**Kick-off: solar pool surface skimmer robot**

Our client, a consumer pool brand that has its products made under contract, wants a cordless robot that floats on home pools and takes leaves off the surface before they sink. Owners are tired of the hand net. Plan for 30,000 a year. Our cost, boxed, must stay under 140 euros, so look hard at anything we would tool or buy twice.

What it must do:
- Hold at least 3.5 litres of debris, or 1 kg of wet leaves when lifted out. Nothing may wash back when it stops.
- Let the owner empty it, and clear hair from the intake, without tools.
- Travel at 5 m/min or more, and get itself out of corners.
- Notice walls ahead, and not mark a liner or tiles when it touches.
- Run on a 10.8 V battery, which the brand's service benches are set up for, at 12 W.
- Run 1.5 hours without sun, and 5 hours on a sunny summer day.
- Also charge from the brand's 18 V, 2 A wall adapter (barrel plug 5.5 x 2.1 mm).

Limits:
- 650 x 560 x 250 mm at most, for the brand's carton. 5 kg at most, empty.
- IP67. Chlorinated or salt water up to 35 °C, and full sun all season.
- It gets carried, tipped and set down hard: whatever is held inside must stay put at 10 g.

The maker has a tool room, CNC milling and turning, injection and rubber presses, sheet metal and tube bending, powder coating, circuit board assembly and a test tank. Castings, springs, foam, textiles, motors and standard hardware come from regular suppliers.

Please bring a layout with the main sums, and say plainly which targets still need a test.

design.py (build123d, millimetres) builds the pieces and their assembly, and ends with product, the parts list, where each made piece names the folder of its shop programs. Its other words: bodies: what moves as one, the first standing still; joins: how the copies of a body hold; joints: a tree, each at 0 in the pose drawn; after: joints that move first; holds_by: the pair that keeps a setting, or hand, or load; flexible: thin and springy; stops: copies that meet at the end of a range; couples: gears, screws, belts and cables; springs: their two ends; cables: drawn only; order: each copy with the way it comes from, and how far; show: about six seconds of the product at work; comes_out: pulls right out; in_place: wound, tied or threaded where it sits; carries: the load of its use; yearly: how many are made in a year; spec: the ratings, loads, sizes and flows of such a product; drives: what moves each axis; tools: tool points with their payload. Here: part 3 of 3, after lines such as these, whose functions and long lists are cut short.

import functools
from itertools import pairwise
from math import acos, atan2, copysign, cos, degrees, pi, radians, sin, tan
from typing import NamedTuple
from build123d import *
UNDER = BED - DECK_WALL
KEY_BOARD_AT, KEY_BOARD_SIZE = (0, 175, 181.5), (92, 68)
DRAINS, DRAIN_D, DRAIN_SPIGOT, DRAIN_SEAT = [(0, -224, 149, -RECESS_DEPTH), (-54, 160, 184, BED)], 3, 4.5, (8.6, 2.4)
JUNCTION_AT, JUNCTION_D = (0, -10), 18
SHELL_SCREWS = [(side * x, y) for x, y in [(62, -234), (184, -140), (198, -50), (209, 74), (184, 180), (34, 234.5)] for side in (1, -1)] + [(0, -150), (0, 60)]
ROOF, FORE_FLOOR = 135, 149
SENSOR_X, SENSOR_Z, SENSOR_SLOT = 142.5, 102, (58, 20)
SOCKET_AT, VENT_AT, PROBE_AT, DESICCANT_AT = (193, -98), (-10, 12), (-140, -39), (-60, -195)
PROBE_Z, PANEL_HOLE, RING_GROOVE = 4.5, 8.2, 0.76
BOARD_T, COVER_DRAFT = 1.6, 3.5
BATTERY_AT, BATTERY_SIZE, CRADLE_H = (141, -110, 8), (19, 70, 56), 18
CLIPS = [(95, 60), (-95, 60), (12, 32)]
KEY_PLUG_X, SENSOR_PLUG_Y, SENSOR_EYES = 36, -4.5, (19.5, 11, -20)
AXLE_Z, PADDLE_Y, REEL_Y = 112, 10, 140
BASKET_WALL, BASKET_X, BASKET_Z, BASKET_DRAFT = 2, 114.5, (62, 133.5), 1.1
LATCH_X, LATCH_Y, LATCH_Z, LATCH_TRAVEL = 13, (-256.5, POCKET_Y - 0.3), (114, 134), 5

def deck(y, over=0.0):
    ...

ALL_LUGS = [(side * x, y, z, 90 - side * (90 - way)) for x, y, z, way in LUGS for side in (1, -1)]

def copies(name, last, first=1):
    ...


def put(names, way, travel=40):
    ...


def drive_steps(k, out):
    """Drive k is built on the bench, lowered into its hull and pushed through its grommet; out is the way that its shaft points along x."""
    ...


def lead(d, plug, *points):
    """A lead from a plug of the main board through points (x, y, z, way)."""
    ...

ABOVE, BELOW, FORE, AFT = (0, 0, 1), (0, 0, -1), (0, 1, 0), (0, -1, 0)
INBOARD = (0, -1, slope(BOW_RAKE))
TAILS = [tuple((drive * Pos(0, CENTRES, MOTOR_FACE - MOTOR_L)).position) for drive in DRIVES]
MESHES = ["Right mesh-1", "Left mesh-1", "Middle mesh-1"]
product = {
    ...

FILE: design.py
    # The payload is wet leaves, which weigh on the runners when the robot is lifted out; afloat, the water in the basket carries them.
    "tools": [{"on": "Basket-1", "at": [0, -80, BASKET_Z[0] + BASKET_WALL], "payload_kg": 1}],
    "carries": [{"on": ["Basket-1"], "newtons": 10}],
    # Rails: input, from the panel (18 V 1.3 A) or the wall adapter (18 V 2 A), each through its diode; it feeds the charger, which follows the panel's best point and gives the battery rail up to 1.8 A and 12.6 V from 0 to 45 C, and is shut down in the dark;
    # battery, 10.8 V, through a 4 A fuse, 1.1 A running and 3.2 A at the drivers' limit; logic, 3.3 V 0.5 A, from a step-down converter on the input, which the battery backs through a diode.
    # Each gearmotor has a DRV8870 bridge on the battery rail that limits it to 1 A, and a six-core lead for motor and Hall encoder; half a second without pulses is a jam, and stops it. There are no brakes and no fan.
    # No plug fits a socket of another kind: battery JST VH 3, panel XH 2, wall PH 2, probe GH 2, motors XH 6, sensors PH 6, keys GH 6.
    # The button and three lamps are on the key board's lead; the button stops all three bridges through the controller.
    # Each sensor board's lead carries its emitters' 38 kHz and three receivers; the water probe goes to an analogue input, the pack's thermistor to the charger.
    # Encoders and sensor boards hang on a switched 3.3 V, which is off while the robot sleeps. The two leads to the deck have slack to lift it by 150.
    "cables": [
        *[lead(3, plug, (side * 42, -8, 153, FORE), (side * 60, PADDLE_Y, TAILS[0][2], (side, 0, 0)), (*tail, (side, 0, 0))) for plug, side, tail in (("right motor", 1, TAILS[0]), ("left motor", -1, TAILS[1]))],
        lead(3, "collector motor", (-150, -50, 159, (-1, 0, 0)), (-186, -10, 165, FORE), (-192, 70, 163, FORE), (-213, 126, 157, FORE), (*TAILS[2], (1, 0, 0))),
        *[lead(3, plug, (side * 21, 0, 149, FORE), (side * 58, 38, 143, (side, 0.2, 0)), (side * CLIPS[0][0], CLIPS[0][1], 142, FORE), (side * 95, REEL_Y, 164, FORE), (side * 122, 194, 152, (side, 0, -0.3)), (side * SENSOR_X, 196, 132, BELOW), (side * SENSOR_X, 196, 112, BELOW),
               (side * SENSOR_X, 210.5, SENSOR_Z + SENSOR_PLUG_Y, FORE)) for plug, side in (("right sensors", 1), ("left sensors", -1))],
        lead(3, "keys", (*CLIPS[2], 142, FORE), (45, 64, 146, (1, 0.6, 0.1)), (60, 82, 153, FORE), (42, 97, 162, (-1, 0, 0.1)), (-12, 97, 167, (-1, 0, 0.1)), (-24, 108, 173, (0, 1, 0.4)), (-12, 119, 178, (1, 0, 0.2)),
             (21, 119, 183, (1, 0, 0.1)), (KEY_PLUG_X, KEY_BOARD_AT[1] - KEY_BOARD_SIZE[1] / 2, KEY_BOARD_AT[2] + BOARD_T + 2.6, FORE)),
        lead(2, "probe", (-100, -66, 149, (-1, 0.4, 0)), (-134, -40, 129, BELOW), (*PROBE_AT, PROBE_Z + 20, BELOW)),
        lead(3, "charger", (120, -84, 157, (1, -0.1, 0.1)), (179, -94, 162, (1, -0.3, 0)), (*SOCKET_AT, ROOF + 13, BELOW)),
        lead(3.5, "battery", (110, -42, 150, (1, 0.3, 0)), (133, -37, 126, BELOW), (133, -37, 62, BELOW), (BATTERY_AT[0] - 7.8, BATTERY_AT[1] + BATTERY_SIZE[1] / 2, BATTERY_AT[2] + 32, AFT)),
        lead(3, "solar", (4, -122, 152, (-1, 0, 0)), (-70, -122, 158, (-1, 0, 0.1)), (-95, -95, 168, FORE), (-78, -32, 173, (0.6, 1, 0.1)), (JUNCTION_AT[0] - JUNCTION_D / 2, JUNCTION_AT[1], deck(JUNCTION_AT[1], UNDER - 3), (1, 0, 0))),
    ],
    "order": [
        {"put": ["Hull-1"]},
        put(copies("Runner", 4), BELOW, 75),
        {"group": "socket", "steps": [{"put": ["Charge socket-1"]}, put("Panel ring-1", ABOVE, 16)]}, put("@socket", BELOW, 25),
        {"group": "vent", "steps": [{"put": ["Vent-1"]}, put("Panel ring-2", ABOVE, 12)]}, put("@vent", BELOW, 25),
        put("Insert-1", BELOW, 25), put("Panel nut-1, Panel nut-2, Water probe-1, Desiccant-1", ABOVE, 190),
        *[step for k in (1, 2) for step in (
            {"group": f"sensor {k}", "steps": [{"put": [f"Sensor window-{k}"]}, put(f"Sensor baffle-{k}", INBOARD, 10), put(f"Sensor board-{k}", INBOARD, 10), put(copies("Sensor screw", 2 * k, 2 * k - 1), INBOARD, 10)]}, put(f"@sensor {k}", FORE, 45))],
        *drive_steps(1, 1), *drive_steps(2, -1), *drive_steps(3, 1),
        put("Battery-1, Main board-1", ABOVE, 180), put("Board cover-1", ABOVE, 50), put(copies("Board screw", 4), ABOVE, 50),
        {"group": "strap", "steps": [{"put": ["Battery strap-1"]}, put("Battery pad-1", BELOW, 60)]}, put("@strap", ABOVE, 180), put(copies("Strap screw", 2), ABOVE, 180), put("Float-1, Float-2", ABOVE, 120),
        *[put(f"{name}-{k}", (side, 0, 0), 80) for k, side in ((1, 1), (2, -1)) for name in ("Paddle", "Hub screw")],
        put("Shell gasket-1", ABOVE, 35),
        {"group": "deck", "steps": [{"put": ["Deck-1"]}, {"put": ["Panel bond-1"], "in_place": "poured"}, put("Solar panel-1, Light bar-1", ABOVE, 45), put("Button-1", BELOW, 75), put("Key board-1", BELOW, 65),
                                    put(copies("Key board screw", 2) + copies("O-ring", len(SHELL_SCREWS + DRAINS)), BELOW, 70)]},
        put("@deck", ABOVE, 70), put(copies("Shell screw", len(SHELL_SCREWS)), BELOW, 70),
        put("Bumper-1", BELOW, 180), put([*copies("Bumper screw", len(ALL_LUGS)), "Socket plug-1"], BELOW, 30), put("Tether screw-1", BELOW, 30),
        {"group": "collector", "steps": [{"put": ["Collector-1"]}, put("Collector pin-1", (1, 0, 0), 15), put("Hanger-1", (1, 0, 0), 25)]},
        {"put": ["@collector"], "path": [[9.6, 0, 0], [0, 0, -160]]}, put("Thumb screw-1", BELOW, 30),
        {"group": "flap", "steps": [{"put": ["Flap-1"]}, put("Flap weight-1", (1, 0, 0), 26), put("Flap weight-2", (-1, 0, 0), 26)]},
        {"group": "basket", "steps": [{"put": ["Basket-1"]}, put(MESHES, ABOVE, 75), put(copies("Latch spring", 2), ABOVE, 40), put("Latch-1", ABOVE, 40), put("Latch pin-1", FORE, 15),
                                      put("@flap", ABOVE, 60), put("Flap pin-1", (1, 0, 0), 20), put("Flap pin-2", (-1, 0, 0), 20)]},
        put("@basket", AFT, 390),
    ],
    "show": [
        {"move": {"right paddle": 720, "left paddle": 720, "collector": 480, "flap": 75}, "seconds": 2, "steady": True},
        {"move": {"right paddle": 1080, "left paddle": 360, "collector": 720}, "seconds": 1.2, "steady": True},
        {"move": {"flap": 0, "latch": LATCH_TRAVEL}, "seconds": 0.6},
        {"move": {"basket": 260}, "seconds": 1.2},
        {"move": {"basket": 0}, "seconds": 1},
        {"move": {"latch": 0}, "seconds": 0.3},
    ],
    "spec": {"grams": 4000, "volts": 10.8, "watts": 12, "ip": 67, "run_hours": 1.5},
}
